**Product:** a motorized conveyor roller: a driven roller with its motor inside.

**Who and why**
- Builders of carton and tote conveyors want driven rollers that drop in among their plain ones, with no drive beside the frame.

**Volume**
- 20,000 a year.

**Fit**
- Diameter 48.6 ±0.2 mm, like the neighbouring rollers.
- Side rails are fixed, 737 mm apart, with closed hexagonal holes for 7/16 in roller shafts (11.1 mm across flats, 12 mm over corners).
- Shaft ends reach at least 10 mm past the inner face of the cable-side rail and 8 mm past the other, and never more than 20 mm.
- A terminal block on the cable-side rail clamps and earths the shaft. Its three terminals lie up to 40 mm past the shaft's tip.
- One person fits the roller, pushing with no more than 40 N.
- Carrying width at least 650 mm. The same drive must also serve rollers with tubes down to 260 mm.
- Mass under 3 kg.

**Performance**
- Surface speed 18 to 23 m/min empty, and at least 15 m/min against a running pull of 15 N.
- Starting pull at least 27 N at the surface, in either direction.
- Goods up to 300 N on one roller, anywhere along it.

**Supply**
- 230 V, three-phase, 60 Hz, switched by a contactor, with no electronics in the roller or the cabinet.
- Starting current at most 0.12 A.

**Duty and surroundings**
- Continuous running, -10 to 40 °C.
- IP54.
- A jammed roller must protect itself from overheating.
- A 30 N tug on any lead must not reach the motor.

## Design

**What the numbers ask**

At 48.6 mm diameter, 20 m/min is about 131 rpm. A pull of 27 N at the surface is 27 × 24.3 = 660 N mm of torque, and the running pull of 15 N is 365 N mm. Goods of 300 N may stand over either end, so each shaft end must carry all of it.

A contactor and plain three-phase mains settle the motor type. A permanent-magnet rotor won't start reliably straight from 60 Hz, while a cage induction motor will, and swapping two leads reverses it. With two poles the field turns at 3,600 rpm and I expect about 3,400 rpm empty, so I need 25:1.

**25:1 inside a tube**

A single planetary stage of 25:1 with a 12-tooth sun needs a 288-tooth ring. At module 0.6 that is 173 mm across. A four-pole motor halves the ratio, but one stage would still need 138 teeth, or 83 mm. So I use two 5:1 stages in line: sun 12, three planets of 18, ring 48. At 3,400 rpm the tube turns at 136 rpm, or 20.8 m/min.

Both stages share one ring gear. The 12-tooth suns would be undercut, so they get a profile shift of +0.3 and the planets -0.3, which keeps the centre distance at 9 mm.

I estimate 50 N mm from the warm motor at standstill. A first-stage tooth then carries 50 / (3 × 3.6) = 4.6 N, about 6 MPa at the root of a 5 mm wide tooth, which acetal takes: it yields near 30 MPa at 100 °C. In the second stage it is 23 N, or about 22 MPa at the root of a 7 mm wide tooth. Warm acetal would creep under that in a jam, so these planets are hardened sintered steel.

**The motor's size**

The tube is S355 with a 1.5 mm wall and weighs 1.26 kg. A 2.5 mm wall would add 0.8 kg and break the mass limit. Its 45.6 mm bore takes a standing motor housing of 44 mm, with 0.8 mm running clearance all round.

The stator is 41 mm outside, 21 mm in the bore and 40 mm long, with 12 slots of 780 conductors of 0.12 mm wire. At about 0.04 A that is 0.04 / 0.0113 = 3.5 A/mm². The air gap is 0.2 mm, so stator bore and rotor are ground and the bearing seats are turned true to the shields' rims.

For the cage I choose A380. Its resistance helps here: I estimate 545 Ω per phase for the winding and 1,085 Ω for the cage, so 133 V drives 0.08 A, and about 0.10 A with the magnetising current. Pure aluminium, at some 40% of that resistance, would take about 0.14 A before leakage.

Two protectors on the end turns open at 100 °C. They sit between two of the phases and the star point, so together they stop the motor. Self-resetting ones would close again as it cools, and a jammed roller would restart by itself. So I use self-holding ones: a small heater across the contact keeps it open until the supply is switched off, and only the heaters' trickle still flows. A heater gets 230 × 0.866 = 199 V while one protector is open, and 230 V when both are. It makes the case 8 mm wide, more than the 7 mm of the end turns, so the case stands on edge, 8 mm high, in the 13 mm between the end turns and the rear shield's rim.

**Getting between fixed rails**

The roller measures 732 mm over its standing faces, which leaves 5 mm of play between the rails. One shaft must retract. A single axle through the tube would have to pass the motor, so each end gets a stub.

On the cable side the stub is hollow for the leads and fixed to the motor. On the idle side a solid hexagon slides 17 mm in a sintered bush against a spring. It is flush after 15 mm. The spring rate is about 0.87 N/mm, so the push rises from 11 N to 26 N at the end of the stroke.

The idle stub is held by its bearing alone. A thin rail gives no moment, so on one single-row bearing the stub would fold. I use a double-row angular bearing, 17 × 30 × 10. At worst it sees 300 N × 16 mm = 4.8 N m.

The spring ends on a 10 mm ball in a closed nylon cup. Cup and cap turn while spring and shaft stand. The shaft's tail reaches the ball only when its tip is 2 mm inside the bush, so a blow on that end lands on the bush and its circlip.

**Torque out and back**

The output shaft's hexagon slides into a die-cast hub, knurled and pressed into the tube and locked by three dimples. If the knurl slipped, 1,250 N mm would put 1,250 / (3 × 22.8) = 18 N on each dimple. The reaction returns through housing, stakes, rear shield and cable shaft to the terminal block.

The drive ends 170 mm into the tube and the spring cup takes 62 mm at the other end. Together they need 232 mm.

**Making 20,000 a year**

- Caps, shields, gearbox cover and hub are die cast in A380, with 3° draft and walls of about 2.5 mm in most places; seats, rims and grooves are then turned. Each cap's bearing boss stands free of its rim, so the press into the tube doesn't squeeze the bearing.
- Stator and rotor sheets are stamped and interlocked. Carriers, slow planets and bush are sintered, which rules out undercuts; the bush's groove is turned afterwards.
- Shafts are turned. The cable and output shafts then get milled flats and the rotor shaft a hobbed sun; the sliding shaft starts as drawn hexagon bar.
- The housing's bores step up from 40 to 42.2 mm toward the gear end, so each piece passes the later seats freely.
- Fast planets and spring cup are moulded.
- Bearings, pins, circlips, ball, wave washer and protectors are bought.

**Order of assembly**

The wound, varnished stator goes into the housing from the gear end, followed by front shield and ring gear. The rotor enters from the cable end; its 19 mm front bearing passes the 21 mm stator bore. The rear shield, already on the cable shaft with cap and bearing, is pressed in and staked. The leads are drawn straight and potted. Then come the gears, and the cover closes the unit for a test run. It slides into the tube, whose hub is already dimpled in, and the cable cap is pressed home. The idle cap, complete with its spring, goes in last.

**Check against the brief**

- Diameter: met, 48.6 mm, in drawn precision tube bought to ±0.2 mm over its zinc.
- Rails: met, 732 mm in 737 mm. Shaft reach is 12 to 17 mm on the cable side (10 to 20 allowed) and 10 to 15 mm on the other (8 to 20), wherever the roller sits in its play.
- Terminals: met, 50 mm of free lead for 40 mm. The earth path through the blackened shaft and the bearings is to be tested; if grease breaks it, the tube needs a sliding contact to the shaft.
- Supply: met, a star winding for 230 V, 60 Hz, with no electronics.
- Fitting force: met by calculation, 26 N at most from the spring, which leaves 14 N for friction.
- Carrying width: met, 722 mm against 650 mm. Shortest tube: met, 232 mm needed of 260 mm.
- Mass: met by estimate, about 2.4 kg of 3 kg.
- Empty speed: to be tested, also in cold grease. I expect 20.8 m/min; 18 m/min takes 2,950 rpm, and the field's 3,600 rpm caps it at 22 m/min.
- Speed at 15 N: to be tested. I expect 17 to 18 m/min; the high-resistance cage sags markedly under load.
- Starting pull: to be tested. 50 N mm × 25, less a tenth for the gears, is 1.1 N m, or about 46 N.
- Starting current: to be tested, about 0.10 A expected. It must also be worked out for -10 °C, where the winding has some 12% less resistance than at 20 °C and the alloy cage some 5% less; above 0.12 A the winding needs more turns.
- 300 N of goods: met by calculation for the tube, 22 MPa at midspan against a fatigue strength near 200 MPa, and for the cable shaft, whose drawn steel yields near 375 MPa: 38 MPa in the hollow hexagon with all the load at its end, and at most 4,800 / 45 = 107 MPa in the pin groove. The idle bearing and the rear shield's socket, each under up to 4.8 N m, are to be tested.
- Continuous duty from -10 to 40 °C, jam protection (also that the heaters hold the protectors open at -10 °C), IP54 and the lead tug: to be tested. Sealing rests on 0.25 mm cap gaps, sealed bearings, the closed cup and the potting.

A jammed roller pulls until its protectors open, and its leads stay live after that, so it must be switched off before anyone clears it. Once it has cooled, it starts when the supply is switched on again.

Some weak spots stay open until the buyer has been asked and answers. Nothing brakes the roller, so it coasts. It has no earth lead and must never run without the terminal block's clamp. A failed roller is exchanged whole.

design.py (build123d, millimetres) builds the pieces and their assembly, and ends with product, the parts list, where each made piece names the folder of its shop programs. Its other words: bodies: what moves as one, the first standing still; joins: how the copies of a body hold; joints: a tree, each at 0 in the pose drawn; after: joints that move first; flexible: thin and springy; stops: copies that meet at the end of a range; couples: gears, screws, belts and cables; springs: their two ends; order: each copy with the way it comes from, and how far; show: about six seconds of the product at work; stands: false if it is held, hung or bolted down; mounted: what a wall, door or bench holds; along: threaded on before the wire is fixed; planet: wheels on a carrier; part_of: the larger machine; in_place: wound, tied or threaded where it sits; carries: the load of its use; yearly: how many are made in a year; spec: the ratings, loads, sizes and flows of such a product; harnesses: wires and cables with their ends, holds and runs, cut to length. Part 1 of 2:

FILE: design.py
"""Motorized conveyor roller: a three-phase cage motor and a 25:1 planetary reducer inside a steel tube.

Each piece stands on its own z axis, which points into the tube. Sizes named _AT count from the tube's nearer end.
"""
from collections import namedtuple
from math import acos, cos, pi, radians, sin, sqrt, tan

from build123d import *


# Fits and casting sizes
CAP_PRESS, PRESS, SHAFT_PRESS, LIGHT_PRESS, HUB_PRESS, SLIP = 0.08, 0.05, 0.03, 0.02, 0.1, 0.05
SEAT_PRESS, BORE_PRESS, BORE_SLIP, PIN_PRESS = 0.005, 0.015, 0.01, 0.01  # k5 journals, N6 and H7 bearing bores, m6 pins
WALL, BOSS_WALL, RIB, RIBS, ROUND, RIB_ROUND, DRAFT = 2.5, 2, 2.2, 6, 1, 0.8, 3
CHAMFER, LEAD, LEAD_DROP = 0.5, 1, 0.3

# Ball bearings to ISO 15, with the diameter of the inner ring, and retaining rings
Bearing = namedtuple("Bearing", "name bore d width ring")
CABLE_BEARING = Bearing("ball bearing 6001-2RS C3", 12, 28, 8, 17.1)
IDLE_BEARING = Bearing("double-row angular ball bearing 3903-2RS C3", 17, 30, 10, 21.2)  # two rows take the stub shaft's moment
REAR_BEARING = Bearing("BEARING 696", 6, 15, 5, 8.9)
FRONT_BEARING = Bearing("BEARING 6800", 10, 19, 5, 12.9)
OUTPUT_BEARING = Bearing("ball bearing 6900-2Z C3", 10, 22, 6, 13.8)
Clip = namedtuple("Clip", "groove d t slot mouth")
CABLE_CLIP, IDLE_CLIP = Clip(29.4, 23.6, 1.2, 1.3, 6), Clip(31.4, 25.4, 1.2, 1.3, 6)  # DIN 472
BUSH_CLIP, OUTPUT_CLIP = Clip(16.2, 20.8, 1, 1.1, 2), Clip(9.6, 13.2, 1, 1.1, 2)  # DIN 471
SHAFT_CLIP = Clip(8, 16, 1, 1.05, 6.5)  # DIN 6799

# Tube and caps
TUBE_D, TUBE_L = 48.6, 722
TUBE_WALL = 1.5
CAP_T, CAP_EDGE = 3, 2
CAP_SEAT, CAP_IN, DUST_GAP, BEARING_AT, SHOULDER = 46, 9, 0.25, 1, 2
CAP_SEAT_L = CAP_IN + 1

SHAFT_D, HEX_AF, CABLE_OUT, SLIDE_OUT, TIP_CHAMFER, BOSS_D, BOSS_OUT = 12, 11.1, 17, 15, 0.8, 22, 5
BOSS_T, WAIST_D, LEAD_BORE, SOCKET_D, SOCKET_L, HEX_ROUND = 1.4, 15, 6, 11, 11, 0.5
CROSS_PIN_D, CROSS_PIN_BORE, CROSS_PIN_L, CROSS_PIN_Z, PIN_GROOVE_D = 2, 1.2, 4, 6, 8.5
LEADS_L, LEADS_REACH, LEADS_DROOP = 50, 41, 21
GROMMET_D, GROMMET_H, GROMMET_TIP = 10, 3, 5.5
GROMMET_IN, GROMMET_SQUEEZE, LEAD_D, POTTING_L = 6, 0.05, 1.55, 22

# Spring end
STROKE, BUSH_FLANGE_D, BUSH_FLANGE_T, BUSH_PLAY, BUSH_ROUND = 17, 20, 2, 0.15, 2
LAND, TAIL_D, TAIL_L, BALL_D = 2, 6.5, 17.5, 10
SPRING_D, SPRING_WIRE, SPRING_COILS, SPRING_FREE = 9, 0.9, 14, 49
CASING_WALL, CASING_SKIRT, CASING_CONE, CASING_DRAFT, BALL_PLAY = 1.6, 18, 9, 1, 0.3
BEAD, BEAD_Z, BEAD_L = 0.35, 0.5, 2

# Motor. It draws 0.04 A and runs on 11 W at 0.4 N m; at standstill it draws 0.1 A and its rotor gives 50 N mm
VOLTS, PHASES, HERTZ, AMPS, CONDUCTORS, WIRE_D, SHEET_T = 230, 3, 60, 0.04, 780, 0.12, 0.35
HOUSING_D, REAR_SEAT, MOTOR_SEAT, PASSAGE, FRONT_SEAT, RING_SEAT, COVER_SEAT = 44, 40, 41, 41.2, 42, 42.1, 42.2
NOSE_D, FLANGE_T, SPIGOT_L, GRIP_L, LEAD_ROOM, LEAD_HOLE, POCKET_FLOOR = 16.5, 2, 7.5, 4.5, 11, 6, 2
WAVES, WAVE_D, WAVE_BORE, WAVE_T, WAVE_ROOM, WAVE_FREE = 3, 14.8, 11.5, 0.15, 1, 1.5
STACK_L, STATOR_BORE, SLOTS, TOOTH_W, TOOTH_TIP, YOKE, SLOT_MOUTH = 40, 21, 12, 1.8, 1, 3, 1.6
LINER_T, CUFF, OVERHANG, COIL_D, COIL_BORE, COIL_CLEAR, COIL_ROUND, SLEEVE_T, SLEEVE_L = 0.2, 3, 13, 38, 24, 3, 1.5, 0.35, 15
PROTECTOR_L, PROTECTOR_W, PROTECTOR_H, PROTECTOR_LEADS = 13.5, 5.4, 8, 1.2
COIL_R, PROTECTOR_TURNS, TAILS_TURN, JOINTS_TURN, LACING_TURN, JOINT_PITCH = 15, (-30, -140), 60, 55, 105, 2.2
AIR_GAP, BARS, BAR_HEAD, BAR_FOOT, HEAD_CIRCLE, FOOT_CIRCLE, BAR_MOUTH, SKEW = 0.2, 15, 2.5, 2, 17.1, 14.7, 0.8, 30
END_RING_D, END_RING_BORE, END_RING_L = 20, 12.5, 6
ROTOR_SEAT, COLLAR_D, NECK_D, NECK_L = 8, 12, 5.8, 6.5

MODULE, PRESSURE_ANGLE, SUN_TEETH, PLANET_TEETH, PLANETS, SHIFT = 0.6, 20, 12, 18, 3, 0.3
BACKLASH, MOULDED_BACKLASH, ROOT_ROUND, RING_BORE = 0.04, 0.08, 0.25, 28
FAST_W, SLOW_W, FAST_BORE, SLOW_BORE, FLOAT, END_FLOAT = 5, 7, 4.2, 4.05, 0.1, 0.25
PIN_D, CARRIER_D, CARRIER_T = 4, 27, 5
WASHER_D, WASHER_BORE, WASHER_T = 27.4, 9, 0.5
DRIVE_AF, COLLAR_T, STUB_D, STUB_L = 8, 1, 7.8, 3
HUB_GAP, HUB_L, HUB_NOSE_D, HUB_BAND, HUB_RIM_T, SPOT_D, SPOT_ANGLE = 4, 12, 13.5, 6, 3.5, 6, 118

# Dents, three to a ring: diameter and bore of the wall, radius of the punch, depth
Dent = namedtuple("Dent", "d bore punch depth")
DENTS, DIMPLE_AT, DIMPLE_TURN = 3, 164, -90
DIMPLE = Dent(TUBE_D, TUBE_D - 2 * TUBE_WALL, 2, 1.4)
REAR_STAKE, COVER_STAKE, STAKE_IN = Dent(HOUSING_D, REAR_SEAT, 1.5, 0.8), Dent(HOUSING_D, COVER_SEAT, 1.5, 0.8), 3.5

# Sizes that follow
RING_TEETH = SUN_TEETH + 2 * PLANET_TEETH
STAGE_RATIO = 1 + RING_TEETH / SUN_TEETH
ORBIT = MODULE * (SUN_TEETH + PLANET_TEETH) / 2
SUN_D = MODULE * (SUN_TEETH + 2 + 2 * SHIFT)
CARRIER_AF, CARRIER_ROUND = DRIVE_AF - SLIP - LIGHT_PRESS, HEX_ROUND - LIGHT_PRESS / 2
ROTOR_D, HUB_D = STATOR_BORE - 2 * AIR_GAP, DIMPLE.bore + HUB_PRESS
SPOT_TIP = TUBE_D / 2 + DIMPLE.punch - DIMPLE.depth - (DIMPLE.punch + TUBE_WALL) / sin(radians(SPOT_ANGLE / 2))
SLOT_IN, SLOT_OUT = STATOR_BORE / 2 + TOOTH_TIP, MOTOR_SEAT / 2 - YOKE
SLOT_ROUND = (SLOT_OUT * sin(pi / SLOTS) - TOOTH_W / 2) / (1 + sin(pi / SLOTS))
WEDGE_ROUND = (SLOT_IN * sin(pi / SLOTS) - TOOTH_W / 2 - LINER_T) / (1 - sin(pi / SLOTS))

# Places along the drive end
CABLE_TIP_AT = -BOSS_OUT - CABLE_OUT
POTTING_AT = CABLE_TIP_AT + GROMMET_IN
REAR_SHIELD_AT = BEARING_AT + CABLE_BEARING.width
CABLE_BOSS_AT = REAR_SHIELD_AT + CABLE_CLIP.slot + LAND
HOUSING_AT = REAR_SHIELD_AT + SOCKET_L - WALL + FLANGE_T
WAVE_AT = REAR_SHIELD_AT + SOCKET_L + LEAD_ROOM
ROTOR_AT = WAVE_AT + WAVE_ROOM
STACK_AT = ROTOR_AT + REAR_BEARING.width + COIL_CLEAR + OVERHANG
FRONT_SHIELD_AT = STACK_AT + STACK_L + OVERHANG + COIL_CLEAR
RING_AT = FRONT_SHIELD_AT + FRONT_BEARING.width + NECK_L - WASHER_T
FAST_AT = RING_AT + WASHER_T + END_FLOAT
SUN_CARRIER_AT = FAST_AT + FAST_W + END_FLOAT
SLOW_AT = SUN_CARRIER_AT + CARRIER_T + WASHER_T + END_FLOAT
OUTPUT_AT = SLOW_AT + SLOW_W + END_FLOAT
OUTPUT_BEARING_AT = OUTPUT_AT + CARRIER_T + COLLAR_T
HUB_AT = OUTPUT_BEARING_AT + OUTPUT_BEARING.width + HUB_GAP
REAR_SHIELD_L, LEAD_HOLE_Z = ROTOR_AT + REAR_BEARING.width - REAR_SHIELD_AT, SOCKET_L + ROUND + CHAMFER + LEAD_HOLE / 2
FRONT_SHIELD_L, RING_L, COVER_L = RING_AT - FRONT_SHIELD_AT, OUTPUT_AT - RING_AT, CARRIER_T + COLLAR_T + WALL
HOUSING_L = OUTPUT_AT + COVER_L - HOUSING_AT

# Shoulders of the housing, the rotor shaft and the output shaft, from their ends toward the cable
STACK_Z, FRONT_Z, RING_Z, COVER_Z = (at - HOUSING_AT for at in (STACK_AT, FRONT_SHIELD_AT, RING_AT, OUTPUT_AT))
COLLAR_Z, JOURNAL_Z = STACK_AT + STACK_L - ROTOR_AT, FRONT_SHIELD_AT - ROTOR_AT
NECK_Z = JOURNAL_Z + FRONT_BEARING.width
SUN_Z, ROTOR_L = FAST_AT + END_FLOAT - ROTOR_AT, FAST_AT + FAST_W - ROTOR_AT
GROOVE_Z = CARRIER_T + COLLAR_T + OUTPUT_BEARING.width
HEX_Z, STUB_Z = GROOVE_Z + OUTPUT_CLIP.t + LAND, GROOVE_Z + HUB_GAP + HUB_L

# Places along the spring end
SLIDE_TIP_AT = -BOSS_OUT - SLIDE_OUT
BUSH_FLANGE_AT = BEARING_AT + IDLE_BEARING.width
CASING_AT = BUSH_FLANGE_AT + IDLE_CLIP.slot + LEAD
IDLE_BOSS_AT = CASING_AT + BEAD_Z + BEAD_L + LAND
CLIP_AT = BUSH_FLANGE_AT + BUSH_FLANGE_T
SPRING_AT = CLIP_AT + SHAFT_CLIP.t + LAND
BALL_AT = SPRING_AT + TAIL_L + STROKE + BALL_D / 2
SPRING_L = BALL_AT - SPRING_AT - sqrt((BALL_D / 2) ** 2 - (SPRING_D / 2 - SPRING_WIRE) ** 2)


def lean(height, angle=DRAFT):
    return height * tan(radians(angle))


def half_section(*corners):
    """The face to revolve about z: corners (r, z), or (r, z, fillet)."""
    with BuildSketch() as section:
        with BuildLine():
            Polyline([c[:2] for c in corners], close=True)
        make_face()
        for r, z, radius in (c for c in corners if len(c) == 3):
            fillet(section.vertices().sort_by_distance((r, z, 0))[0], radius)
    return Plane.XZ * section.sketch


def annulus(d, bore, z=0):
    with BuildSketch(Plane.XY.offset(z)) as ring:
        Circle(d / 2)
        Circle(bore / 2, mode=Mode.SUBTRACT)
    return ring.sketch


def hexagon(across, corner=HEX_ROUND):
    with BuildSketch() as outline:
        RegularPolygon(across / 2, 6, major_radius=False)
        fillet(outline.vertices(), corner)
    return outline.sketch


def flats(across, z):
    """What is milled off a shaft to leave a hexagon."""
    with BuildSketch(Plane.XY.offset(z)) as waste:
        Circle(SHAFT_D)
        add(hexagon(across), mode=Mode.SUBTRACT)
    return waste.sketch


def ribs(bore, rim_d, floor, height):
    """Drafted ribs from the wall round a bore to a casting's rim."""
    inner, outer = (bore + WALL) / 2, (rim_d - WALL) / 2
    with BuildPart() as star:
        with BuildSketch(Plane.XY.offset(floor)):
            with PolarLocations((inner + outer) / 2, RIBS, 180 / RIBS):
                Rectangle(outer - inner, RIB)
        extrude(amount=height, taper=DRAFT)
    return star.part


def dent_centres(dent, z):
    return [Pos(0, 0, z) * place for place in PolarLocations(dent.d / 2 + dent.punch - dent.depth, DENTS).local_locations]


def dented(sleeve, dent, z):
    """A sleeve with a ring of dents punched into its wall."""
    with BuildPart() as part:
        with Locations(dent_centres(dent, z)):
            Sphere(dent.punch + (dent.d - dent.bore) / 2)
        extrude(annulus(2 * dent.d, (dent.d + dent.bore) / 2, z), dent.d, both=True, mode=Mode.SUBTRACT)
        add(sleeve)
        with Locations(dent_centres(dent, z)):
            Sphere(dent.punch, mode=Mode.SUBTRACT)
    return part.part


def pockets(dent, z, way):
    """Cast pockets that take a ring of dents; they open along z, the given way."""
    r = dent.punch + (dent.d - dent.bore) / 2
    x, y, length = r * cos(radians(DRAFT)), r * sin(radians(DRAFT)), SPIGOT_L
    with BuildPart() as pocket:
        with BuildSketch(Plane.XZ):
            with BuildLine():
                TangentArc((0, -way * r), (x, -way * y), tangent=(1, 0))
                Polyline((x, -way * y), (x + lean(length + y), way * length), (0, way * length), (0, -way * r))
            make_face()
        revolve()
    return [place * pocket.part for place in dent_centres(dent, z)]


def gear(teeth, shift, backlash, addendum=1, dedendum=1.25):
    """An involute spur gear's outline, with a tooth on +x."""
    angle = radians(PRESSURE_ANGLE)
    base = MODULE * teeth / 2 * cos(angle)
    root, tip = (MODULE * (teeth / 2 + shift + k) for k in (-dedendum, addendum))
    half = (pi / 2 + 2 * shift * tan(angle) - backlash / MODULE) / teeth + tan(angle) - angle
    start = max(base, root)

    def point(r, tooth, side):
        roll = acos(min(1, base / r))
        a = 2 * pi * tooth / teeth + side * (half - tan(roll) + roll)
        return r * cos(a), r * sin(a)

    with BuildSketch() as outline:
        with BuildLine():
            for n in range(teeth):
                for side in (-1, 1):
                    Spline([point(start + (tip - start) * (k / 4) ** 1.5, n, side) for k in range(5)])
                    if root < base:
                        Line(point(root, n, side), point(base, n, side))
                RadiusArc(point(tip, n, -1), point(tip, n, 1), -tip)
                RadiusArc(point(root, n, 1), point(root, n + 1, -1), -root)
        make_face()
        if root < base:
            fillet(outline.vertices().sort_by_distance((0, 0, 0))[:2 * teeth], ROOT_ROUND)
    return outline.sketch


def make_plain_tube():
    seat = CAP_SEAT / 2  # seats of the caps, with cones that lead caps and hub in
    end = [(TUBE_D / 2, 0), (seat + LEAD_DROP, 0), (seat, CHAMFER), (seat, CAP_SEAT_L), (DIMPLE.bore / 2, CAP_SEAT_L + LAND)]
    with BuildPart() as tube:
        revolve(half_section(*end, *[(r, TUBE_L - z) for r, z in reversed(end)]))
    return tube.part


def make_tube():
    return dented(make_plain_tube(), DIMPLE, DIMPLE_AT)


def cap_body(bearing, clip, shaft_d, top):
    """Rounded flange, spigot and bearing boss of an end cap. The boss stands free, so that the tube's squeeze stays off the bearing."""
    rim, seat, floor = (CAP_SEAT + CAP_PRESS) / 2, (bearing.d - BORE_PRESS) / 2, WALL - CAP_T
    with BuildPart() as cap:
        revolve(half_section(
            (0, -CAP_T), (TUBE_D / 2 - lean(CAP_T), -CAP_T, CAP_EDGE), (TUBE_D / 2, 0),
            (rim, 0), (rim, CAP_IN - LEAD), (rim - LEAD_DROP, CAP_IN), (rim - WALL + lean(CAP_IN - floor), CAP_IN),
            (rim - WALL, floor, ROUND), (seat + BOSS_WALL + lean(top - floor), floor, ROUND), (seat + BOSS_WALL, top), (0, top)))
        revolve(half_section(  # bearing seat, relieved for the inner ring
            (0, floor), (seat - SHOULDER - lean(BEARING_AT - floor), floor, ROUND), (seat - SHOULDER, BEARING_AT), (seat, BEARING_AT),
            (seat, top - CHAMFER), (seat + CHAMFER, top), (0, top)), mode=Mode.SUBTRACT)
        extrude(annulus(clip.groove, clip.d, BEARING_AT + bearing.width), clip.slot, mode=Mode.SUBTRACT)  # DIN 472 groove
        Hole(shaft_d / 2 + DUST_GAP)
    return cap.part


def make_cable_cap():
    return cap_body(CABLE_BEARING, CABLE_CLIP, WAIST_D, CABLE_BOSS_AT)


def make_idle_cap():
    with BuildPart() as cap:
        add(cap_body(IDLE_BEARING, IDLE_CLIP, IDLE_BEARING.bore, IDLE_BOSS_AT))
        with BuildSketch(Plane.XY.offset(CASING_AT + BEAD_Z)):  # groove for the casing's bead
            Circle(IDLE_BEARING.d / 2 + BEAD + FLOAT)
        extrude(amount=BEAD_L, mode=Mode.SUBTRACT)
    return cap.part


def make_cable_shaft():
    """Its boss holds the turning cap off the frame and covers the dust gap. In the rear shield a knurl takes the torque, and a pin in the groove the pull."""
    r, seat, stem, bore = SHAFT_D / 2, (CABLE_BEARING.bore + SEAT_PRESS) / 2, (SOCKET_D + SHAFT_PRESS) / 2, LEAD_BORE / 2
    back, step, end = BOSS_T - BOSS_OUT, REAR_SHIELD_AT - CHAMFER, REAR_SHIELD_AT + SOCKET_L - CHAMFER
    with BuildPart() as shaft:
        revolve(half_section(
            (bore, CABLE_TIP_AT + CHAMFER), (bore + CHAMFER, CABLE_TIP_AT), (r - TIP_CHAMFER, CABLE_TIP_AT), (r, CABLE_TIP_AT + TIP_CHAMFER),
            (r, -BOSS_OUT), (BOSS_D / 2, -BOSS_OUT), (BOSS_D / 2, back), (WAIST_D / 2, back), (WAIST_D / 2, BEARING_AT), (seat, BEARING_AT),
            (seat, step), (stem, step), (stem, end - LEAD), (stem - LEAD_DROP, end), (bore + LEAD, end), (bore, end - LEAD)))
        extrude(annulus(SHAFT_D, PIN_GROOVE_D, REAR_SHIELD_AT + CROSS_PIN_Z), CROSS_PIN_D / 2 + FLOAT, both=True, mode=Mode.SUBTRACT)
        extrude(flats(HEX_AF, CABLE_TIP_AT), CABLE_OUT, mode=Mode.SUBTRACT)
    return shaft.part


def leads():
    """The section of the three leads, side by side."""
    r = (LEAD_D + FLOAT) / sqrt(3)
    with BuildSketch() as bundle:
        Circle(r)
        with PolarLocations(r, PHASES):
            Circle(LEAD_D / 2)
    return bundle.sketch


def make_grommet():
    """It keeps the leads off the shaft's edge, each in a lobe of its hole."""
    shank = LEAD_BORE / 2 + GROMMET_SQUEEZE
    with BuildPart() as grommet:
        revolve(half_section(
            (0, -GROMMET_H), (GROMMET_TIP / 2, -GROMMET_H, ROUND), (GROMMET_D / 2, -LEAD, ROUND), (GROMMET_D / 2, 0),
            (shank, 0), (shank, GROMMET_IN - LEAD), (shank - CHAMFER, GROMMET_IN), (0, GROMMET_IN)))
        extrude(leads(), GROMMET_IN, both=True, mode=Mode.SUBTRACT)
    return grommet.part


def make_potting():
    """Epoxy in the cable shaft anchors and seals the leads; the grommet is bedded in it while it is wet."""
    with BuildPart() as potting:
        with BuildSketch():
            Circle(LEAD_BORE / 2)
            add(leads(), mode=Mode.SUBTRACT)
        extrude(amount=POTTING_L)
    return potting.part


def make_sliding_shaft():
    """Its tail guides the spring, and meets the ball only when the tip is sunk in the bush, which so takes any blow."""
    r, tail, end = SHAFT_D / 2, TAIL_D / 2, SPRING_AT + TAIL_L
    with BuildPart() as shaft:
        revolve(half_section(
            (0, SLIDE_TIP_AT), (r - TIP_CHAMFER, SLIDE_TIP_AT), (r, SLIDE_TIP_AT + TIP_CHAMFER), (r, SPRING_AT),
            (tail, SPRING_AT), (tail, end - CHAMFER), (tail - CHAMFER, end), (0, end)))
        extrude(annulus(SHAFT_CLIP.d, SHAFT_CLIP.groove, SPRING_AT - LAND), -SHAFT_CLIP.slot, mode=Mode.SUBTRACT)
        extrude(flats(HEX_AF, SLIDE_TIP_AT), SPRING_AT - SLIDE_TIP_AT, mode=Mode.SUBTRACT)
    return shaft.part


def make_hex_bush():
    r = (IDLE_BEARING.bore + SEAT_PRESS) / 2
    with BuildPart() as bush:
        revolve(half_section(
            (0, -BOSS_OUT), (r, -BOSS_OUT), (r, BUSH_FLANGE_AT), (BUSH_FLANGE_D / 2, BUSH_FLANGE_AT), (BUSH_FLANGE_D / 2, CLIP_AT), (0, CLIP_AT)))
        with BuildSketch(Plane.XY.offset(-BOSS_OUT)):
            add(hexagon(HEX_AF + BUSH_PLAY, BUSH_ROUND))
        extrude(amount=BOSS_OUT + CLIP_AT, mode=Mode.SUBTRACT)
        extrude(annulus(BUSH_CLIP.d, BUSH_CLIP.groove, BEARING_AT), -BUSH_CLIP.slot, mode=Mode.SUBTRACT)
    return bush.part


def make_spring():
    with BuildPart() as spring:
        extrude(annulus(SPRING_D, SPRING_D - 2 * SPRING_WIRE), SPRING_L)
    return spring.part


def casing_bore():
    """The inside of the spring casing, from its mouth to the dome that the ball runs in."""
    mouth, nest, floor = IDLE_BEARING.d / 2 - CASING_WALL, BALL_D / 2 + BALL_PLAY, BALL_AT + BALL_D / 2 - CASING_AT
    neck = CASING_SKIRT + CASING_CONE
    return [(mouth, 0), (mouth - lean(CASING_SKIRT, CASING_DRAFT), CASING_SKIRT), (nest + lean(floor - neck, CASING_DRAFT), neck), (nest, floor)]


def make_spring_casing():
    """A closed, greased cup. It snaps tight into the idle cap and shuts the sliding shaft's gap off from the tube."""
    mouth, skirt, neck, floor = casing_bore()
    r, w, catch, dome = IDLE_BEARING.d / 2, CASING_WALL, BEAD_Z + BEAD_L, BALL_D / 2 + FLOAT
    with BuildPart() as casing:
        revolve(half_section(
            mouth, (*skirt, ROUND), (*neck, ROUND + w), (*floor, dome), (0, floor[1]), (0, floor[1] + w),
            (floor[0] + w, floor[1] + w, dome + w), (neck[0] + w, neck[1] + w / 2, ROUND), (skirt[0] + w, skirt[1] + w / 2, ROUND + w),
            (r, catch + LAND), (r + lean(LAND, CASING_DRAFT), catch), (r + BEAD, catch), (r + BEAD, catch - CHAMFER), (r - LEAD_DROP, 0)))
    return casing.part


def housing_bore():
    """(diameter, z) from the gear end. Each piece passes the seats before its own freely; a cone leads the stator in, and a shoulder stops it."""
    cone = STACK_Z + STACK_L
    return [(COVER_SEAT, HOUSING_L), (COVER_SEAT, COVER_Z), (RING_SEAT, COVER_Z), (RING_SEAT, RING_Z), (FRONT_SEAT, RING_Z), (FRONT_SEAT, FRONT_Z),
            (PASSAGE, FRONT_Z), (PASSAGE, cone + LAND), (MOTOR_SEAT, cone), (MOTOR_SEAT, STACK_Z), (REAR_SEAT, STACK_Z), (REAR_SEAT, 0)]


def make_plain_housing():
    with BuildPart() as housing:
        revolve(half_section(*[(d / 2, z) for d, z in housing_bore()], (HOUSING_D / 2, 0), (HOUSING_D / 2, HOUSING_L)))
    return housing.part


def make_motor_housing():
    return dented(dented(make_plain_housing(), REAR_STAKE, STAKE_IN), COVER_STAKE, HOUSING_L - STAKE_IN)


def rear_shield_body():
    """The leads turn in a chamber behind the closed bearing pocket."""
    rim, seat, socket, back, top = (REAR_SEAT + PRESS) / 2, (REAR_BEARING.d + BORE_SLIP) / 2, SOCKET_D / 2, SOCKET_L - WALL, REAR_SHIELD_L
    flange, shoulder, chamber = back + FLANGE_T, SOCKET_L + LEAD_ROOM, socket - LEAD
    end, floor = flange + SPIGOT_L, shoulder - ROUND
    roof = floor - POCKET_FLOOR
    with BuildPart() as shield:
        revolve(half_section(
            (socket, 0), (NOSE_D / 2, 0), (NOSE_D / 2 + lean(back), back, ROUND), (HOUSING_D / 2 - lean(FLANGE_T), back), (HOUSING_D / 2, flange),
            (rim, flange), (rim, end - LEAD), (rim - LEAD_DROP, end), (rim - WALL, end), (rim - WALL - lean(end - SOCKET_L), SOCKET_L, ROUND),
            (seat + BOSS_WALL + lean(top - SOCKET_L), SOCKET_L, ROUND), (seat + BOSS_WALL, top), (seat + CHAMFER, top), (seat, top - CHAMFER),
            (seat, shoulder), (seat - SHOULDER, shoulder), (seat - SHOULDER - ROUND, floor, ROUND), (0, floor),
            (0, roof), (chamber - lean(roof - SOCKET_L), roof, ROUND), (chamber, SOCKET_L), (socket, SOCKET_L)))
        add(ribs(REAR_BEARING.d, REAR_SEAT, SOCKET_L, end - LEAD - SOCKET_L))
        fillet(shield.edges(Select.NEW), RIB_ROUND)
    return shield.part


def drill_notch():
    """A gap in the rear shield's spigot, which lets the drill reach the chamber; the housing covers it."""
    with BuildPart() as notch:
        with BuildSketch(Plane.XY.offset(LEAD_HOLE_Z - LEAD_HOLE / 2 - LEAD_DROP)), Locations((-REAR_SEAT / 2, 0)):
            Rectangle(4 * WALL, LEAD_HOLE + 2 * LEAD_DROP)
        extrude(amount=SPIGOT_L, taper=-DRAFT)
        fillet(notch.edges().group_by(Axis.Z)[0], ROUND)
    return notch.part


def make_rear_shield():
    with BuildPart() as shield:
        add(rear_shield_body())
        add(drill_notch(), mode=Mode.SUBTRACT)
        add(pockets(REAR_STAKE, HOUSING_AT + STAKE_IN - REAR_SHIELD_AT, -1), mode=Mode.SUBTRACT)
        for d, z, way in ((CROSS_PIN_D, CROSS_PIN_Z, 1), (LEAD_HOLE, LEAD_HOLE_Z, -1)):
            with BuildSketch(Plane.YZ), Locations((0, z)):
                Circle(d / 2)
            extrude(amount=way * REAR_BEARING.d, mode=Mode.SUBTRACT)
    return shield.part


def make_front_shield():
    """The front bearing slides into it, so that the wave washer can push the rotor up to its shoulder."""
    rim, seat, top, floor = (FRONT_SEAT + PRESS) / 2, (FRONT_BEARING.d + BORE_SLIP) / 2, FRONT_SHIELD_L, FRONT_SHIELD_L - WALL
    band, grip = top - GRIP_L, rim - LEAD_DROP
    with BuildPart() as shield:
        revolve(half_section(
            (seat - SHOULDER, top), (seat - SHOULDER, FRONT_BEARING.width), (seat, FRONT_BEARING.width), (seat, CHAMFER), (seat + CHAMFER, 0),
            (seat + WALL, 0), (seat + WALL + lean(floor), floor, ROUND), (rim - WALL - lean(floor), floor, ROUND), (rim - WALL, 0),
            (rim - LEAD_DROP / 2, 0), (rim, LEAD / 2), (rim, band), (grip, band), (grip - lean(GRIP_L), top)))
        add(ribs(FRONT_BEARING.d, FRONT_SEAT, floor, LEAD - floor))
        fillet(shield.edges(Select.NEW), RIB_ROUND)
    return shield.part


def slot_corner(inset=0):
    return SLOT_IN, SLOT_IN * tan(pi / SLOTS) - (TOOTH_W / 2 + inset) / cos(pi / SLOTS)


def slot_touch(inset, centre=SLOT_OUT - SLOT_ROUND):
    """Where an arc about a centre on +x runs into the slot's wall."""
    r = centre * sin(pi / SLOTS) - TOOTH_W / 2 - inset
    return centre - r * sin(pi / SLOTS), r * cos(pi / SLOTS)


def slot(inset=0):
    """A round-bottomed stator slot on +x, between parallel teeth; its wall may be set in."""
    (x0, y0), (x1, y1) = slot_corner(inset), slot_touch(inset)
    with BuildSketch() as outline:
        with BuildLine():
            Polyline((x1, y1), (x0, y0), (x0, -y0), (x1, -y1))
            ThreePointArc((x1, -y1), (SLOT_OUT - inset, 0), (x1, y1))
        make_face()
    return outline.sketch


def slot_nose(inset):
    """The room inside a slot wedge's outer or inner face."""
    (x0, y0), (x1, y1) = slot_touch(inset, SLOT_IN + WEDGE_ROUND), slot_touch(inset)
    with BuildSketch() as outline:
        with BuildLine():
            Polyline((x0, -y0), (x1, -y1), (x1, y1), (x0, y0))
            ThreePointArc((x0, y0), (SLOT_IN + inset - LINER_T, 0), (x0, -y0))
        make_face()
    return outline.sketch


def make_stator_core(d=MOTOR_SEAT + SHAFT_PRESS, bore=STATOR_BORE):
    with BuildPart() as core:
        with BuildSketch():
            add(annulus(d, bore))
            one_slot = slot()
            with PolarLocations(0, SLOTS):
                add(one_slot, mode=Mode.SUBTRACT)
            with PolarLocations(STATOR_BORE / 2, SLOTS):
                Rectangle(3 * TOOTH_TIP, SLOT_MOUTH, mode=Mode.SUBTRACT)
        extrude(amount=STACK_L)
    return core.part


def make_slot_liner():
    with BuildPart() as liner:
        with BuildSketch():
            add(slot())
            add(slot(LINER_T), mode=Mode.SUBTRACT)
        extrude(amount=STACK_L + 2 * CUFF)
    return liner.part


def make_slot_wedge():
    """It keeps the wires in the slot and off the tips of the teeth."""
    with BuildPart() as wedge:
        with BuildSketch():
            add(slot_nose(LINER_T))
            add(slot_nose(2 * LINER_T), mode=Mode.SUBTRACT)
        extrude(amount=STACK_L + 2 * CUFF)
    return wedge.part


def make_winding():
    """Three phases in star, two poles. U and V reach the star point through the thermal protectors, which so stop the motor."""
    # Coils, phase separators and star point are drawn as the room that they fill
    with BuildSketch() as room:
        add(slot(LINER_T))
        split(bisect_by=Plane.YZ.offset(slot_touch(2 * LINER_T)[0]))
        add(slot_nose(2 * LINER_T))
    with BuildPart() as winding:
        revolve(half_section(
            (SLOT_IN, -CUFF), (COIL_BORE / 2, -CUFF - CHAMFER), (COIL_BORE / 2, -OVERHANG, COIL_ROUND), (COIL_D / 2, -OVERHANG, COIL_ROUND), (COIL_D / 2, -CUFF)))
        mirror(about=Plane.XY.offset(STACK_L / 2))
        with BuildSketch(Plane.XY.offset(-CUFF)), PolarLocations(0, SLOTS):
            add(room.sketch)
        extrude(amount=STACK_L + 2 * CUFF)
    return winding.part


def make_coil_sleeve():
    """A lapped wrap of film between the end turns and the housing."""
    return make_ring(COIL_D + 2 * SLEEVE_T, COIL_D, SLEEVE_L)


def make_thermal_protector():
    """It stands on edge on the end turns, as its heater makes it too wide to lie flat."""
    with BuildPart() as case:
        Box(PROTECTOR_W, PROTECTOR_L, PROTECTOR_H)
        fillet(case.edges().filter_by(Axis.Y), CHAMFER)
    return case.part


def rotor_bars(d):
    """Pear-shaped bars out to a diameter. Their slots are open to the air gap, so that no iron bridge shorts the flux."""
    with BuildSketch() as bar:
        for circle, size in ((HEAD_CIRCLE, BAR_HEAD), (FOOT_CIRCLE, BAR_FOOT)):
            with Locations((circle / 2, 0)):
                Circle(size / 2)
        Polygon((FOOT_CIRCLE / 2, BAR_FOOT / 2), (FOOT_CIRCLE / 2, -BAR_FOOT / 2), (HEAD_CIRCLE / 2, -BAR_HEAD / 2), (HEAD_CIRCLE / 2, BAR_HEAD / 2), align=None)
        with Locations((HEAD_CIRCLE / 2, 0)):
            Rectangle(BAR_HEAD, BAR_MOUTH, align=(Align.MIN, Align.CENTER))
        Circle(d / 2, mode=Mode.INTERSECT)
    skewed = Solid.extrude_linear_with_rotation(bar.face(), (0, 0, 0), (0, 0, STACK_L), SKEW)
    return [Rot(0, 0, 360 / BARS * n) * skewed for n in range(BARS)]


def make_rotor_core(d=ROTOR_D, bore=ROTOR_SEAT):
    with BuildPart() as core:
        extrude(annulus(d, bore), STACK_L)
        add(rotor_bars(d + LEAD), mode=Mode.SUBTRACT)
    return core.part


def end_rings():
    inner, outer, draft = END_RING_BORE / 2, END_RING_D / 2, lean(END_RING_L)
    with BuildPart() as rings:
        revolve(half_section((inner, 0), (inner + draft, -END_RING_L), (outer - draft, -END_RING_L), (outer, 0)))
        mirror(about=Plane.XY.offset(STACK_L / 2))
    return rings.part


def make_rotor_cage():
    with BuildPart() as cage:
        add(end_rings())
        add(rotor_bars(ROTOR_D))
    return cage.part


def make_rotor_shaft():
    rear, seat, front = (REAR_BEARING.bore + SEAT_PRESS) / 2, (ROTOR_SEAT + LIGHT_PRESS) / 2, (FRONT_BEARING.bore + SEAT_PRESS) / 2
    with BuildPart() as shaft:
        revolve(half_section(
            (0, 0), (rear - LEAD_DROP, 0), (rear, CHAMFER), (rear, REAR_BEARING.width), (seat - LEAD_DROP, REAR_BEARING.width),
            (seat, REAR_BEARING.width + LEAD), (seat, COLLAR_Z - LAND), (seat - LEAD_DROP, COLLAR_Z - LEAD), (seat - LEAD_DROP, COLLAR_Z, CHAMFER),
            (COLLAR_D / 2, COLLAR_Z), (COLLAR_D / 2, JOURNAL_Z), (front, JOURNAL_Z), (front, NECK_Z),
            (NECK_D / 2, NECK_Z), (NECK_D / 2, SUN_Z), (0, SUN_Z)))  # the hob runs out in the neck
        with BuildSketch(Plane.XY.offset(SUN_Z)):
            add(gear(SUN_TEETH, SHIFT, BACKLASH))
        extrude(amount=ROTOR_L - SUN_Z)
    return shaft.part


def ring_teeth():
    """The ring gear's opening. Its tips are shortened to clear the planets' roots."""
    return Rot(0, 0, 180 / RING_TEETH) * gear(RING_TEETH, -SHIFT, -BACKLASH, 1.25, RING_TEETH / 2 - SHIFT - RING_BORE / 2 / MODULE)


def make_ring_gear():
    r = (RING_SEAT + PRESS) / 2
    with BuildPart() as ring:
        revolve(half_section((0, 0), (r - LEAD_DROP, 0), (r, LEAD), (r, RING_L), (0, RING_L)))
        extrude(ring_teeth(), RING_L, mode=Mode.SUBTRACT)
    return ring.part


def planet(width, bore, backlash):
    with BuildPart() as wheel:
        with BuildSketch():
            add(gear(PLANET_TEETH, -SHIFT, backlash), rotation=180 / PLANET_TEETH)
            Circle(bore / 2, mode=Mode.SUBTRACT)
        extrude(amount=width)
    return wheel.part


def make_fast_planet():
    return planet(FAST_W, FAST_BORE, MOULDED_BACKLASH)


def make_slow_planet():
    return planet(SLOW_W, SLOW_BORE, BACKLASH)


def carrier_disc(holes):
    with BuildPart() as disc:
        with BuildSketch():
            Circle(CARRIER_D / 2)
            with PolarLocations(ORBIT, PLANETS):
                Circle(holes / 2, mode=Mode.SUBTRACT)
        extrude(amount=CARRIER_T)
    return disc.part


def make_sun_carrier(holes=PIN_D):
    """The first stage's carrier, in one piece with the second stage's sun."""
    with BuildPart() as carrier:
        add(carrier_disc(holes))
        with BuildSketch(Plane.XY.offset(CARRIER_T)):
            add(gear(SUN_TEETH, SHIFT, BACKLASH))
        extrude(amount=WASHER_T + END_FLOAT + SLOW_W)
    return carrier.part


def make_output_carrier(holes=PIN_D, across=CARRIER_AF):
    with BuildPart() as carrier:
        add(carrier_disc(holes))
        with BuildSketch():
            add(hexagon(across, CARRIER_ROUND))
        extrude(amount=CARRIER_T, mode=Mode.SUBTRACT)
    return carrier.part


def make_output_shaft():
    """One hexagon is pressed into the carrier. The other slides into the hub behind a round pilot, before the cable cap meets the tube."""
    r, stub, end = (OUTPUT_BEARING.bore + SEAT_PRESS) / 2, STUB_D / 2, STUB_Z + STUB_L
    with BuildPart() as shaft:
        revolve(half_section(
            (0, 0), (stub, 0), (COLLAR_D / 2, LEAD), (COLLAR_D / 2, CARRIER_T + COLLAR_T), (r, CARRIER_T + COLLAR_T), (r, STUB_Z - LEAD),
            (stub, STUB_Z), (stub, end - LEAD), (stub - LEAD, end), (0, end)))
        extrude(annulus(OUTPUT_CLIP.d, OUTPUT_CLIP.groove, GROOVE_Z), OUTPUT_CLIP.slot, mode=Mode.SUBTRACT)
        extrude(flats(DRIVE_AF - SLIP, 0), CARRIER_T, mode=Mode.SUBTRACT)
        extrude(flats(DRIVE_AF - SLIP, HEX_Z), end - HEX_Z, mode=Mode.SUBTRACT)
    return shaft.part


def make_gearbox_cover():
    """The first half of its rim is a loose pilot: the planets are in mesh before the press begins."""
    rim, seat, floor, top = (COVER_SEAT + PRESS) / 2, (OUTPUT_BEARING.d - BORE_PRESS) / 2, COVER_L - WALL, GROOVE_Z + FLANGE_T
    with BuildPart() as cover:
        revolve(half_section(
            (seat - SHOULDER, top), (seat - SHOULDER, GROOVE_Z), (seat, GROOVE_Z), (seat, floor + CHAMFER), (seat + CHAMFER, floor),
            (rim - WALL - lean(floor), floor, ROUND), (rim - WALL, 0), (rim - LEAD_DROP, 0), (rim - SLIP, LEAD), (rim - SLIP, GRIP_L - LEAD),
            (rim, GRIP_L), (rim, COVER_L), (seat + WALL + lean(top - COVER_L), COVER_L, ROUND), (seat + WALL, top, ROUND)))
        add(pockets(COVER_STAKE, COVER_L - STAKE_IN, 1), mode=Mode.SUBTRACT)
    return cover.part


def hub_body():
    rim, floor, bore = HUB_D / 2, HUB_L - HUB_RIM_T, DRIVE_AF / 2 - CHAMFER
    with BuildPart() as hub:
        revolve(half_section(
            (bore, LEAD + CHAMFER), (DRIVE_AF / 2 + LEAD, 0), (HUB_NOSE_D / 2, 0), (HUB_NOSE_D / 2 + lean(floor), floor, ROUND),
            (rim - HUB_RIM_T - lean(floor), floor, ROUND), (rim - HUB_RIM_T, 0), (rim, 0), (rim, HUB_BAND - LEAD), (rim - LEAD_DROP, HUB_BAND),
            (rim - LEAD_DROP - lean(HUB_L - HUB_BAND), HUB_L), (bore, HUB_L)))
    return hub.part


def make_drive_hub():
    """Its knurled band is pressed into the empty tube on a mandrel, whose hexagon turns the drilled seats to the punches. The web backs the dimples."""
    depth = lean(SPOT_D / 2, 90 - SPOT_ANGLE / 2)
    with BuildPart() as hub:
        add(hub_body())
        with Locations((0, 0, DIMPLE_AT - HUB_AT)), PolarLocations(SPOT_TIP + depth / 2, DENTS):
            Cone(0, SPOT_D / 2, depth, rotation=(0, 90, 0), mode=Mode.SUBTRACT)
        with BuildSketch():
            add(hexagon(DRIVE_AF), rotation=-DIMPLE_TURN)
        extrude(amount=HUB_L, mode=Mode.SUBTRACT)
    return hub.part


def make_ring(d, bore, length):
    with BuildPart() as ring:
        extrude(annulus(d, bore), length)
    return ring.part


def make_thrust_washer():
    return make_ring(WASHER_D, WASHER_BORE, WASHER_T)


def ball_track(bearing):
    r = bearing.width / 5
    return Pos(0, 0, bearing.width / 2) * Solid.make_torus((bearing.ring + r) / 2, r)


def make_inner_ring(bearing):
    with BuildPart() as ring:
        extrude(annulus(bearing.ring, bearing.bore), bearing.width)
        chamfer(ring.edges().filter_by(GeomType.CIRCLE).group_by(SortBy.RADIUS)[0], LEAD_DROP)
        add(ball_track(bearing), mode=Mode.SUBTRACT)
    return ring.part


def make_outer_ring(bearing):
    # Balls, drawn as one row, grease and shields or seals are one with the ring
    with BuildPart() as ring:
        extrude(annulus(bearing.d, bearing.ring + FLOAT), bearing.width)
        chamfer(ring.edges().filter_by(GeomType.CIRCLE), LEAD_DROP)
        add(ball_track(bearing))
    return ring.part


def make_clip(clip):
    bore, d = sorted((clip.groove, clip.d))  # lugs and prongs left off
    with BuildPart() as ring:
        with BuildSketch():
            add(annulus(d, bore))
            Rectangle(d, clip.mouth, align=(Align.MIN, Align.CENTER), mode=Mode.SUBTRACT)
        extrude(amount=clip.t)
    return ring.part


def make_wave_washer():
    """Drawn at its free height, so that it presses on shield and bearing."""
    rise, turn = WAVE_FREE - WAVE_T, [radians(a) for a in range(0, 360, 15)]
    rims = [Spline([(d / 2 * cos(a), d / 2 * sin(a), rise * sin(WAVES * a / 2) ** 2) for a in turn], periodic=True).edge() for d in (WAVE_D, WAVE_BORE)]
    with BuildPart() as washer:
        add(Solid.extrude(Face.make_surface_from_curves(*rims), (0, 0, WAVE_T)))
    return washer.part


def make_pin(planet_width):
    with BuildPart() as pin:
        Cylinder((PIN_D + PIN_PRESS) / 2, planet_width + CARRIER_T, align=(Align.CENTER, Align.CENTER, Align.MIN))
        chamfer(pin.edges().filter_by(GeomType.CIRCLE), LEAD_DROP)
    return pin.part


def drive_end(at, turn=0):
    return Pos(TUBE_L / 2 - at, 0, TUBE_D / 2) * Rot(0, -90, 0) * Rot(0, 0, turn)


def spring_end(at):
    return Pos(at - TUBE_L / 2, 0, TUBE_D / 2) * Rot(0, 90, 0)


def on_coil(turn, height=0):
    """A place on the rear end turns; its y runs along them."""
    return drive_end(STACK_AT - OVERHANG - height, turn) * Pos(COIL_R, 0, 0)


def orbit(at):
    return [drive_end(at) * place for place in PolarLocations(ORBIT, PLANETS)]

if __name__ == "__main__":
    liner, wedge, sleeve, protector, washer = make_slot_liner(), make_slot_wedge(), make_coil_sleeve(), make_thermal_protector(), make_thrust_washer()
    fast_planet, slow_planet, fast_pin, slow_pin = make_fast_planet(), make_slow_planet(), make_pin(FAST_W), make_pin(SLOW_W)
    assembly = Compound(children=[
        drive_end(0, DIMPLE_TURN) * make_tube(),  # Tube-1
        drive_end(0) * make_cable_cap(),  # Cable cap-1
        drive_end(0) * make_cable_shaft(),  # Cable shaft-1
        drive_end(CABLE_TIP_AT) * make_grommet(),  # Grommet-1
        drive_end(POTTING_AT) * make_potting(),  # Potting-1
        drive_end(BEARING_AT) * make_inner_ring(CABLE_BEARING),  # Cable bearing inner-1
        drive_end(BEARING_AT) * make_outer_ring(CABLE_BEARING),  # Cable bearing outer-1
        drive_end(REAR_SHIELD_AT) * make_clip(CABLE_CLIP),  # Bore circlip-1
        drive_end(REAR_SHIELD_AT) * make_rear_shield(),  # Rear shield-1
        drive_end(REAR_SHIELD_AT + CROSS_PIN_Z) * Pos(PIN_GROOVE_D / 2, 0, 0) * Rot(0, 90, 0) * make_ring(CROSS_PIN_D + PRESS, CROSS_PIN_BORE, CROSS_PIN_L),  # Cross pin-1
        drive_end(HOUSING_AT) * make_motor_housing(),  # Motor housing-1
        drive_end(STACK_AT) * make_stator_core(),  # Stator core-1
        *[drive_end(STACK_AT - CUFF, 360 / SLOTS * n) * liner for n in range(SLOTS)],  # Slot liner
        drive_end(STACK_AT) * make_winding(),  # Winding-1
        *[drive_end(STACK_AT - CUFF, 360 / SLOTS * n) * wedge for n in range(SLOTS)],  # Slot wedge
        *[drive_end(at) * sleeve for at in (STACK_AT - SLEEVE_L, STACK_AT + STACK_L)],  # Coil sleeve
        *[on_coil(turn, PROTECTOR_H / 2) * protector for turn in PROTECTOR_TURNS],  # Thermal protector
        drive_end(WAVE_AT - (WAVE_FREE - WAVE_ROOM) / 2) * make_wave_washer(),  # Wave washer-1
        drive_end(ROTOR_AT) * make_inner_ring(REAR_BEARING),  # Rear bearing inner-1
        drive_end(ROTOR_AT) * make_outer_ring(REAR_BEARING),  # Rear bearing outer-1
        drive_end(ROTOR_AT) * make_rotor_shaft(),  # Rotor shaft-1
        drive_end(STACK_AT) * make_rotor_core(),  # Rotor core-1
        drive_end(STACK_AT) * make_rotor_cage(),  # Rotor cage-1
        drive_end(FRONT_SHIELD_AT) * make_inner_ring(FRONT_BEARING),  # Front bearing inner-1
        drive_end(FRONT_SHIELD_AT) * make_outer_ring(FRONT_BEARING),  # Front bearing outer-1
        drive_end(FRONT_SHIELD_AT) * make_front_shield(),  # Front shield-1
        drive_end(RING_AT) * make_ring_gear(),  # Ring gear-1
        *[drive_end(at) * washer for at in (RING_AT, SUN_CARRIER_AT + CARRIER_T)],  # Thrust washer
        *[place * fast_planet for place in orbit(FAST_AT)],  # Fast planet
        *[place * fast_pin for place in orbit(FAST_AT)],  # Fast pin
        drive_end(SUN_CARRIER_AT) * make_sun_carrier(),  # Sun carrier-1
        *[place * slow_planet for place in orbit(SLOW_AT)],  # Slow planet
        *[place * slow_pin for place in orbit(SLOW_AT)],  # Slow pin
        drive_end(OUTPUT_AT) * make_output_carrier(),  # Output carrier-1
        drive_end(OUTPUT_AT) * make_output_shaft(),  # Output shaft-1
        drive_end(OUTPUT_AT) * make_gearbox_cover(),  # Gearbox cover-1
        drive_end(OUTPUT_BEARING_AT) * make_inner_ring(OUTPUT_BEARING),  # Output bearing inner-1
        drive_end(OUTPUT_BEARING_AT) * make_outer_ring(OUTPUT_BEARING),  # Output bearing outer-1
        drive_end(HUB_AT, DIMPLE_TURN) * make_drive_hub(),  # Drive hub-1
        drive_end(OUTPUT_AT + GROOVE_Z) * make_clip(OUTPUT_CLIP),  # Output circlip-1
        spring_end(0) * make_idle_cap(),  # Idle cap-1
        spring_end(BEARING_AT) * make_inner_ring(IDLE_BEARING),  # Idle bearing inner-1
        spring_end(BEARING_AT) * make_outer_ring(IDLE_BEARING),  # Idle bearing outer-1
        spring_end(0) * make_hex_bush(),  # Hex bush-1
        spring_end(BEARING_AT - BUSH_CLIP.t) * make_clip(BUSH_CLIP),  # Circlip-1
        spring_end(BUSH_FLANGE_AT) * make_clip(IDLE_CLIP),  # Idle circlip-1
        spring_end(0) * make_sliding_shaft(),  # Sliding shaft-1
        spring_end(CLIP_AT) * make_clip(SHAFT_CLIP),  # Shaft clip-1
        spring_end(SPRING_AT) * make_spring(),  # Spring-1
        spring_end(BALL_AT) * Sphere(BALL_D / 2),  # Ball-1
        spring_end(CASING_AT) * make_spring_casing(),  # Spring casing-1
    ])


def made(name, material, finish, **more):
    return {name: {"folder": name.lower().replace(" ", "_"), "material": material, "finish": finish, **more}}


def copies(name, count):
    return [f"{name}-{n + 1}" for n in range(count)]


def rings(name):
    return [f"{name} bearing inner-1", f"{name} bearing outer-1"]


def put(names, way, travel):
    return {"put": [names] if isinstance(names, str) else names, "from": way, "travel": travel}


def spot(at, drop=0, side=0):
    """A point of the drive end, on, below or beside the axis."""
    return [TUBE_L / 2 - at, side, TUBE_D / 2 - drop]


def joints_on_coil(turn, way):
    """Sleeved solder joints on the rear end turns, whose wires leave along them."""
    place = on_coil(turn)
    return {"on": "Winding-1", "by": "solder", "at": place.position, "out": place.y_axis.direction * way - place.z_axis.direction / 2,
            "row": place.x_axis.direction, "pitch": JOINT_PITCH, "after": "@wound stator"}


RIGHT, LEFT, UP = [1, 0, 0], [-1, 0, 0], [0, 0, 1]
BEARINGS = {"Cable": CABLE_BEARING, "Idle": IDLE_BEARING, "Rear": REAR_BEARING, "Front": FRONT_BEARING, "Output": OUTPUT_BEARING}
PLANET_RATIO = -SUN_TEETH / PLANET_TEETH * (1 - 1 / STAGE_RATIO)  # on its pin, for a turn of the sun
# Each planet: its copy and place, its carrier, its sun's joint and its sun
GEARS = [(*g, "sun carrier", "motor", "Rotor shaft-1") for g in zip(copies("Fast planet", PLANETS), orbit(FAST_AT))]
GEARS += [(*g, "roller", "sun carrier", "Sun carrier-1") for g in zip(copies("Slow planet", PLANETS), orbit(SLOW_AT))]

product = {
    "name": "Motorized conveyor roller",
    "yearly": 20000,
    "part_of": "roller conveyor",
    "stands": False,
    "mounted": ["Cable shaft-1", "Sliding shaft-1"],
    "pieces": {
        **made("Tube", "structural steel S355", "zinc steel", set=True),
        **made("Cable cap", "aluminium A380", "aluminium"),
        **made("Idle cap", "aluminium A380", "aluminium"),
        **made("Cable shaft", "free-cutting steel 11SMnPb30", "blackened steel"),
        **made("Sliding shaft", "free-cutting steel 11SMnPb30", "blackened steel"),
        **made("Grommet", "rubber NBR", "black rubber"),
        **made("Potting", "cast epoxy", "black plastic"),
        **made("Hex bush", "sintered steel", "steel"),
        **made("Spring", "spring steel", "steel"),
        **made("Spring casing", "PA6", "white plastic"),
        **made("Motor housing", "structural steel S355", "steel", set=True),
        **made("Rear shield", "aluminium A380", "aluminium"),
        **made("Front shield", "aluminium A380", "aluminium"),
        **made("Stator core", "electrical steel M270-35A", "steel"),
        **made("Slot liner", "polyester film", "white plastic"),
        **made("Slot wedge", "polyester film", "white plastic"),
        **made("Winding", "copper winding", "copper"),
        **made("Coil sleeve", "polyester film", "white plastic"),
        **made("Rotor core", "electrical steel M270-35A", "steel"),
        **made("Rotor cage", "aluminium A380", "aluminium"),  # the alloy's resistance keeps the starting current under 0.11 A
        **made("Rotor shaft", "case-hardening steel 16MnCr5", "steel"),
        **made("Ring gear", "steel C45", "steel"),
        **made("Thrust washer", "spring steel", "steel"),
        **made("Fast planet", "acetal (POM)", "white plastic"),
        **made("Slow planet", "sintered steel", "steel"),
        **made("Sun carrier", "sintered steel", "steel"),
        **made("Output carrier", "sintered steel", "steel"),
        **made("Output shaft", "alloy steel 42CrMo4", "steel"),
        **made("Gearbox cover", "aluminium A380", "aluminium"),
        **made("Drive hub", "aluminium A380", "aluminium"),
        **{f"{name} bearing {ring}": {"bought": b.name, "material": "bearing steel 100Cr6", "finish": "steel"}
           for name, b in BEARINGS.items() for ring in ("inner", "outer")},
        "Fast pin": {"bought": f"hardened dowel pin ISO 8734 {PIN_D}m6 x {FAST_W + CARRIER_T}", "material": "bearing steel 100Cr6", "finish": "steel"},
        "Slow pin": {"bought": f"hardened dowel pin ISO 8734 {PIN_D}m6 x {SLOW_W + CARRIER_T}", "material": "bearing steel 100Cr6", "finish": "steel"},
        # The spring pin is drawn without its slit
        "Cross pin": {"bought": f"spring pin ISO 8752 {CROSS_PIN_D} x {CROSS_PIN_L}", "material": "spring steel", "finish": "blackened steel"},
        **{name: {"bought": f"circlip DIN {din} {d} x {clip.t}", "material": "spring steel", "finish": "blackened steel", "flexible": True} for name, din, d, clip in [
            ("Circlip", 471, IDLE_BEARING.bore, BUSH_CLIP), ("Output circlip", 471, OUTPUT_BEARING.bore, OUTPUT_CLIP),
            ("Bore circlip", 472, CABLE_BEARING.d, CABLE_CLIP), ("Idle circlip", 472, IDLE_BEARING.d, IDLE_CLIP)]},
        "Thermal protector": {"bought": f"self-holding thermal protector with heater, opens at 100 C, stays open at 170 to 250 V, 2 A, insulated case up to {PROTECTOR_L} x {PROTECTOR_H} x {PROTECTOR_W}", "material": "PBT-GF30 V0", "finish": "white plastic", "grams": 2},
        "Wave washer": {"bought": f"bearing preload wave washer {WAVE_D} x {WAVE_BORE} x {WAVE_T}", "material": "spring steel", "finish": "steel", "flexible": True},
        "Shaft clip": {"bought": f"DIN6799 {SHAFT_CLIP.groove}"},
        "Ball": {"bought": f"BALL {BALL_D}"},
    },
    "bodies": {
        "stator": ["Cable shaft-1"],
        "rotor": ["Rotor shaft-1", "Rotor core-1", "Rotor cage-1", "Rear bearing inner-1", "Front bearing inner-1"],
        "sun carrier": ["Sun carrier-1", "Thrust washer-2", *copies("Fast pin", PLANETS)],  # the washer lies loose on the sun
        "roller": ["Tube-1", "Cable cap-1", "Idle cap-1", "Cable bearing outer-1", "Bore circlip-1", "Idle bearing outer-1", "Idle circlip-1", "Spring casing-1",
                   "Drive hub-1", "Output circlip-1", "Output shaft-1", "Output carrier-1", "Output bearing inner-1", *copies("Slow pin", PLANETS)],
        "bush": ["Hex bush-1", "Circlip-1", "Idle bearing inner-1", "Spring-1", "Ball-1"],  # the ball is free to turn between spring and casing
        "sliding shaft": ["Sliding shaft-1", "Shaft clip-1"],
        **{wheel.lower(): [wheel] for wheel, *_ in GEARS},
    },
    "joins": [
        *[[a + "-1", b + "-1", "press"] for a, b in [
            ("Cable cap", "Tube"), ("Idle cap", "Tube"), ("Cable shaft", "Rear shield"), ("Cross pin", "Rear shield"), ("Drive hub", "Tube"),
            ("Grommet", "Cable shaft"), ("Rear shield", "Motor housing"), ("Stator core", "Motor housing"), ("Front shield", "Motor housing"),
            ("Ring gear", "Motor housing"), ("Gearbox cover", "Motor housing"), ("Rotor shaft", "Rotor core"),
            ("Cable shaft", "Cable bearing inner"), ("Cable bearing outer", "Cable cap"),
            ("Hex bush", "Idle bearing inner"), ("Idle bearing outer", "Idle cap"), ("Rotor shaft", "Rear bearing inner"),
            ("Rotor shaft", "Front bearing inner"), ("Output shaft", "Output carrier"),
            ("Output shaft", "Output bearing inner"), ("Output bearing outer", "Gearbox cover")]],
        *[[pin, "Sun carrier-1", "press"] for pin in copies("Fast pin", PLANETS)],
        *[[pin, "Output carrier-1", "press"] for pin in copies("Slow pin", PLANETS)],
        ["Tube-1", "Drive hub-1", "stake"], ["Motor housing-1", "Rear shield-1", "stake"], ["Motor housing-1", "Gearbox cover-1", "stake"],
        ["Spring casing-1", "Idle cap-1", "snap"], ["Rotor cage-1", "Rotor core-1", "overmould"],
        ["Potting-1", "Cable shaft-1", "glue"], ["Potting-1", "Grommet-1", "glue"],
        # The winding's lacing and varnish hold the films, sleeves and protectors
        *[[film, other, "glue"] for film in copies("Slot liner", SLOTS) for other in ("Stator core-1", "Winding-1")],
        *[[film, "Winding-1", "glue"] for film in copies("Slot wedge", SLOTS) + copies("Coil sleeve", 2)],
        *[[protector, "Winding-1", "glue"] for protector in copies("Thermal protector", 2)],
    ],
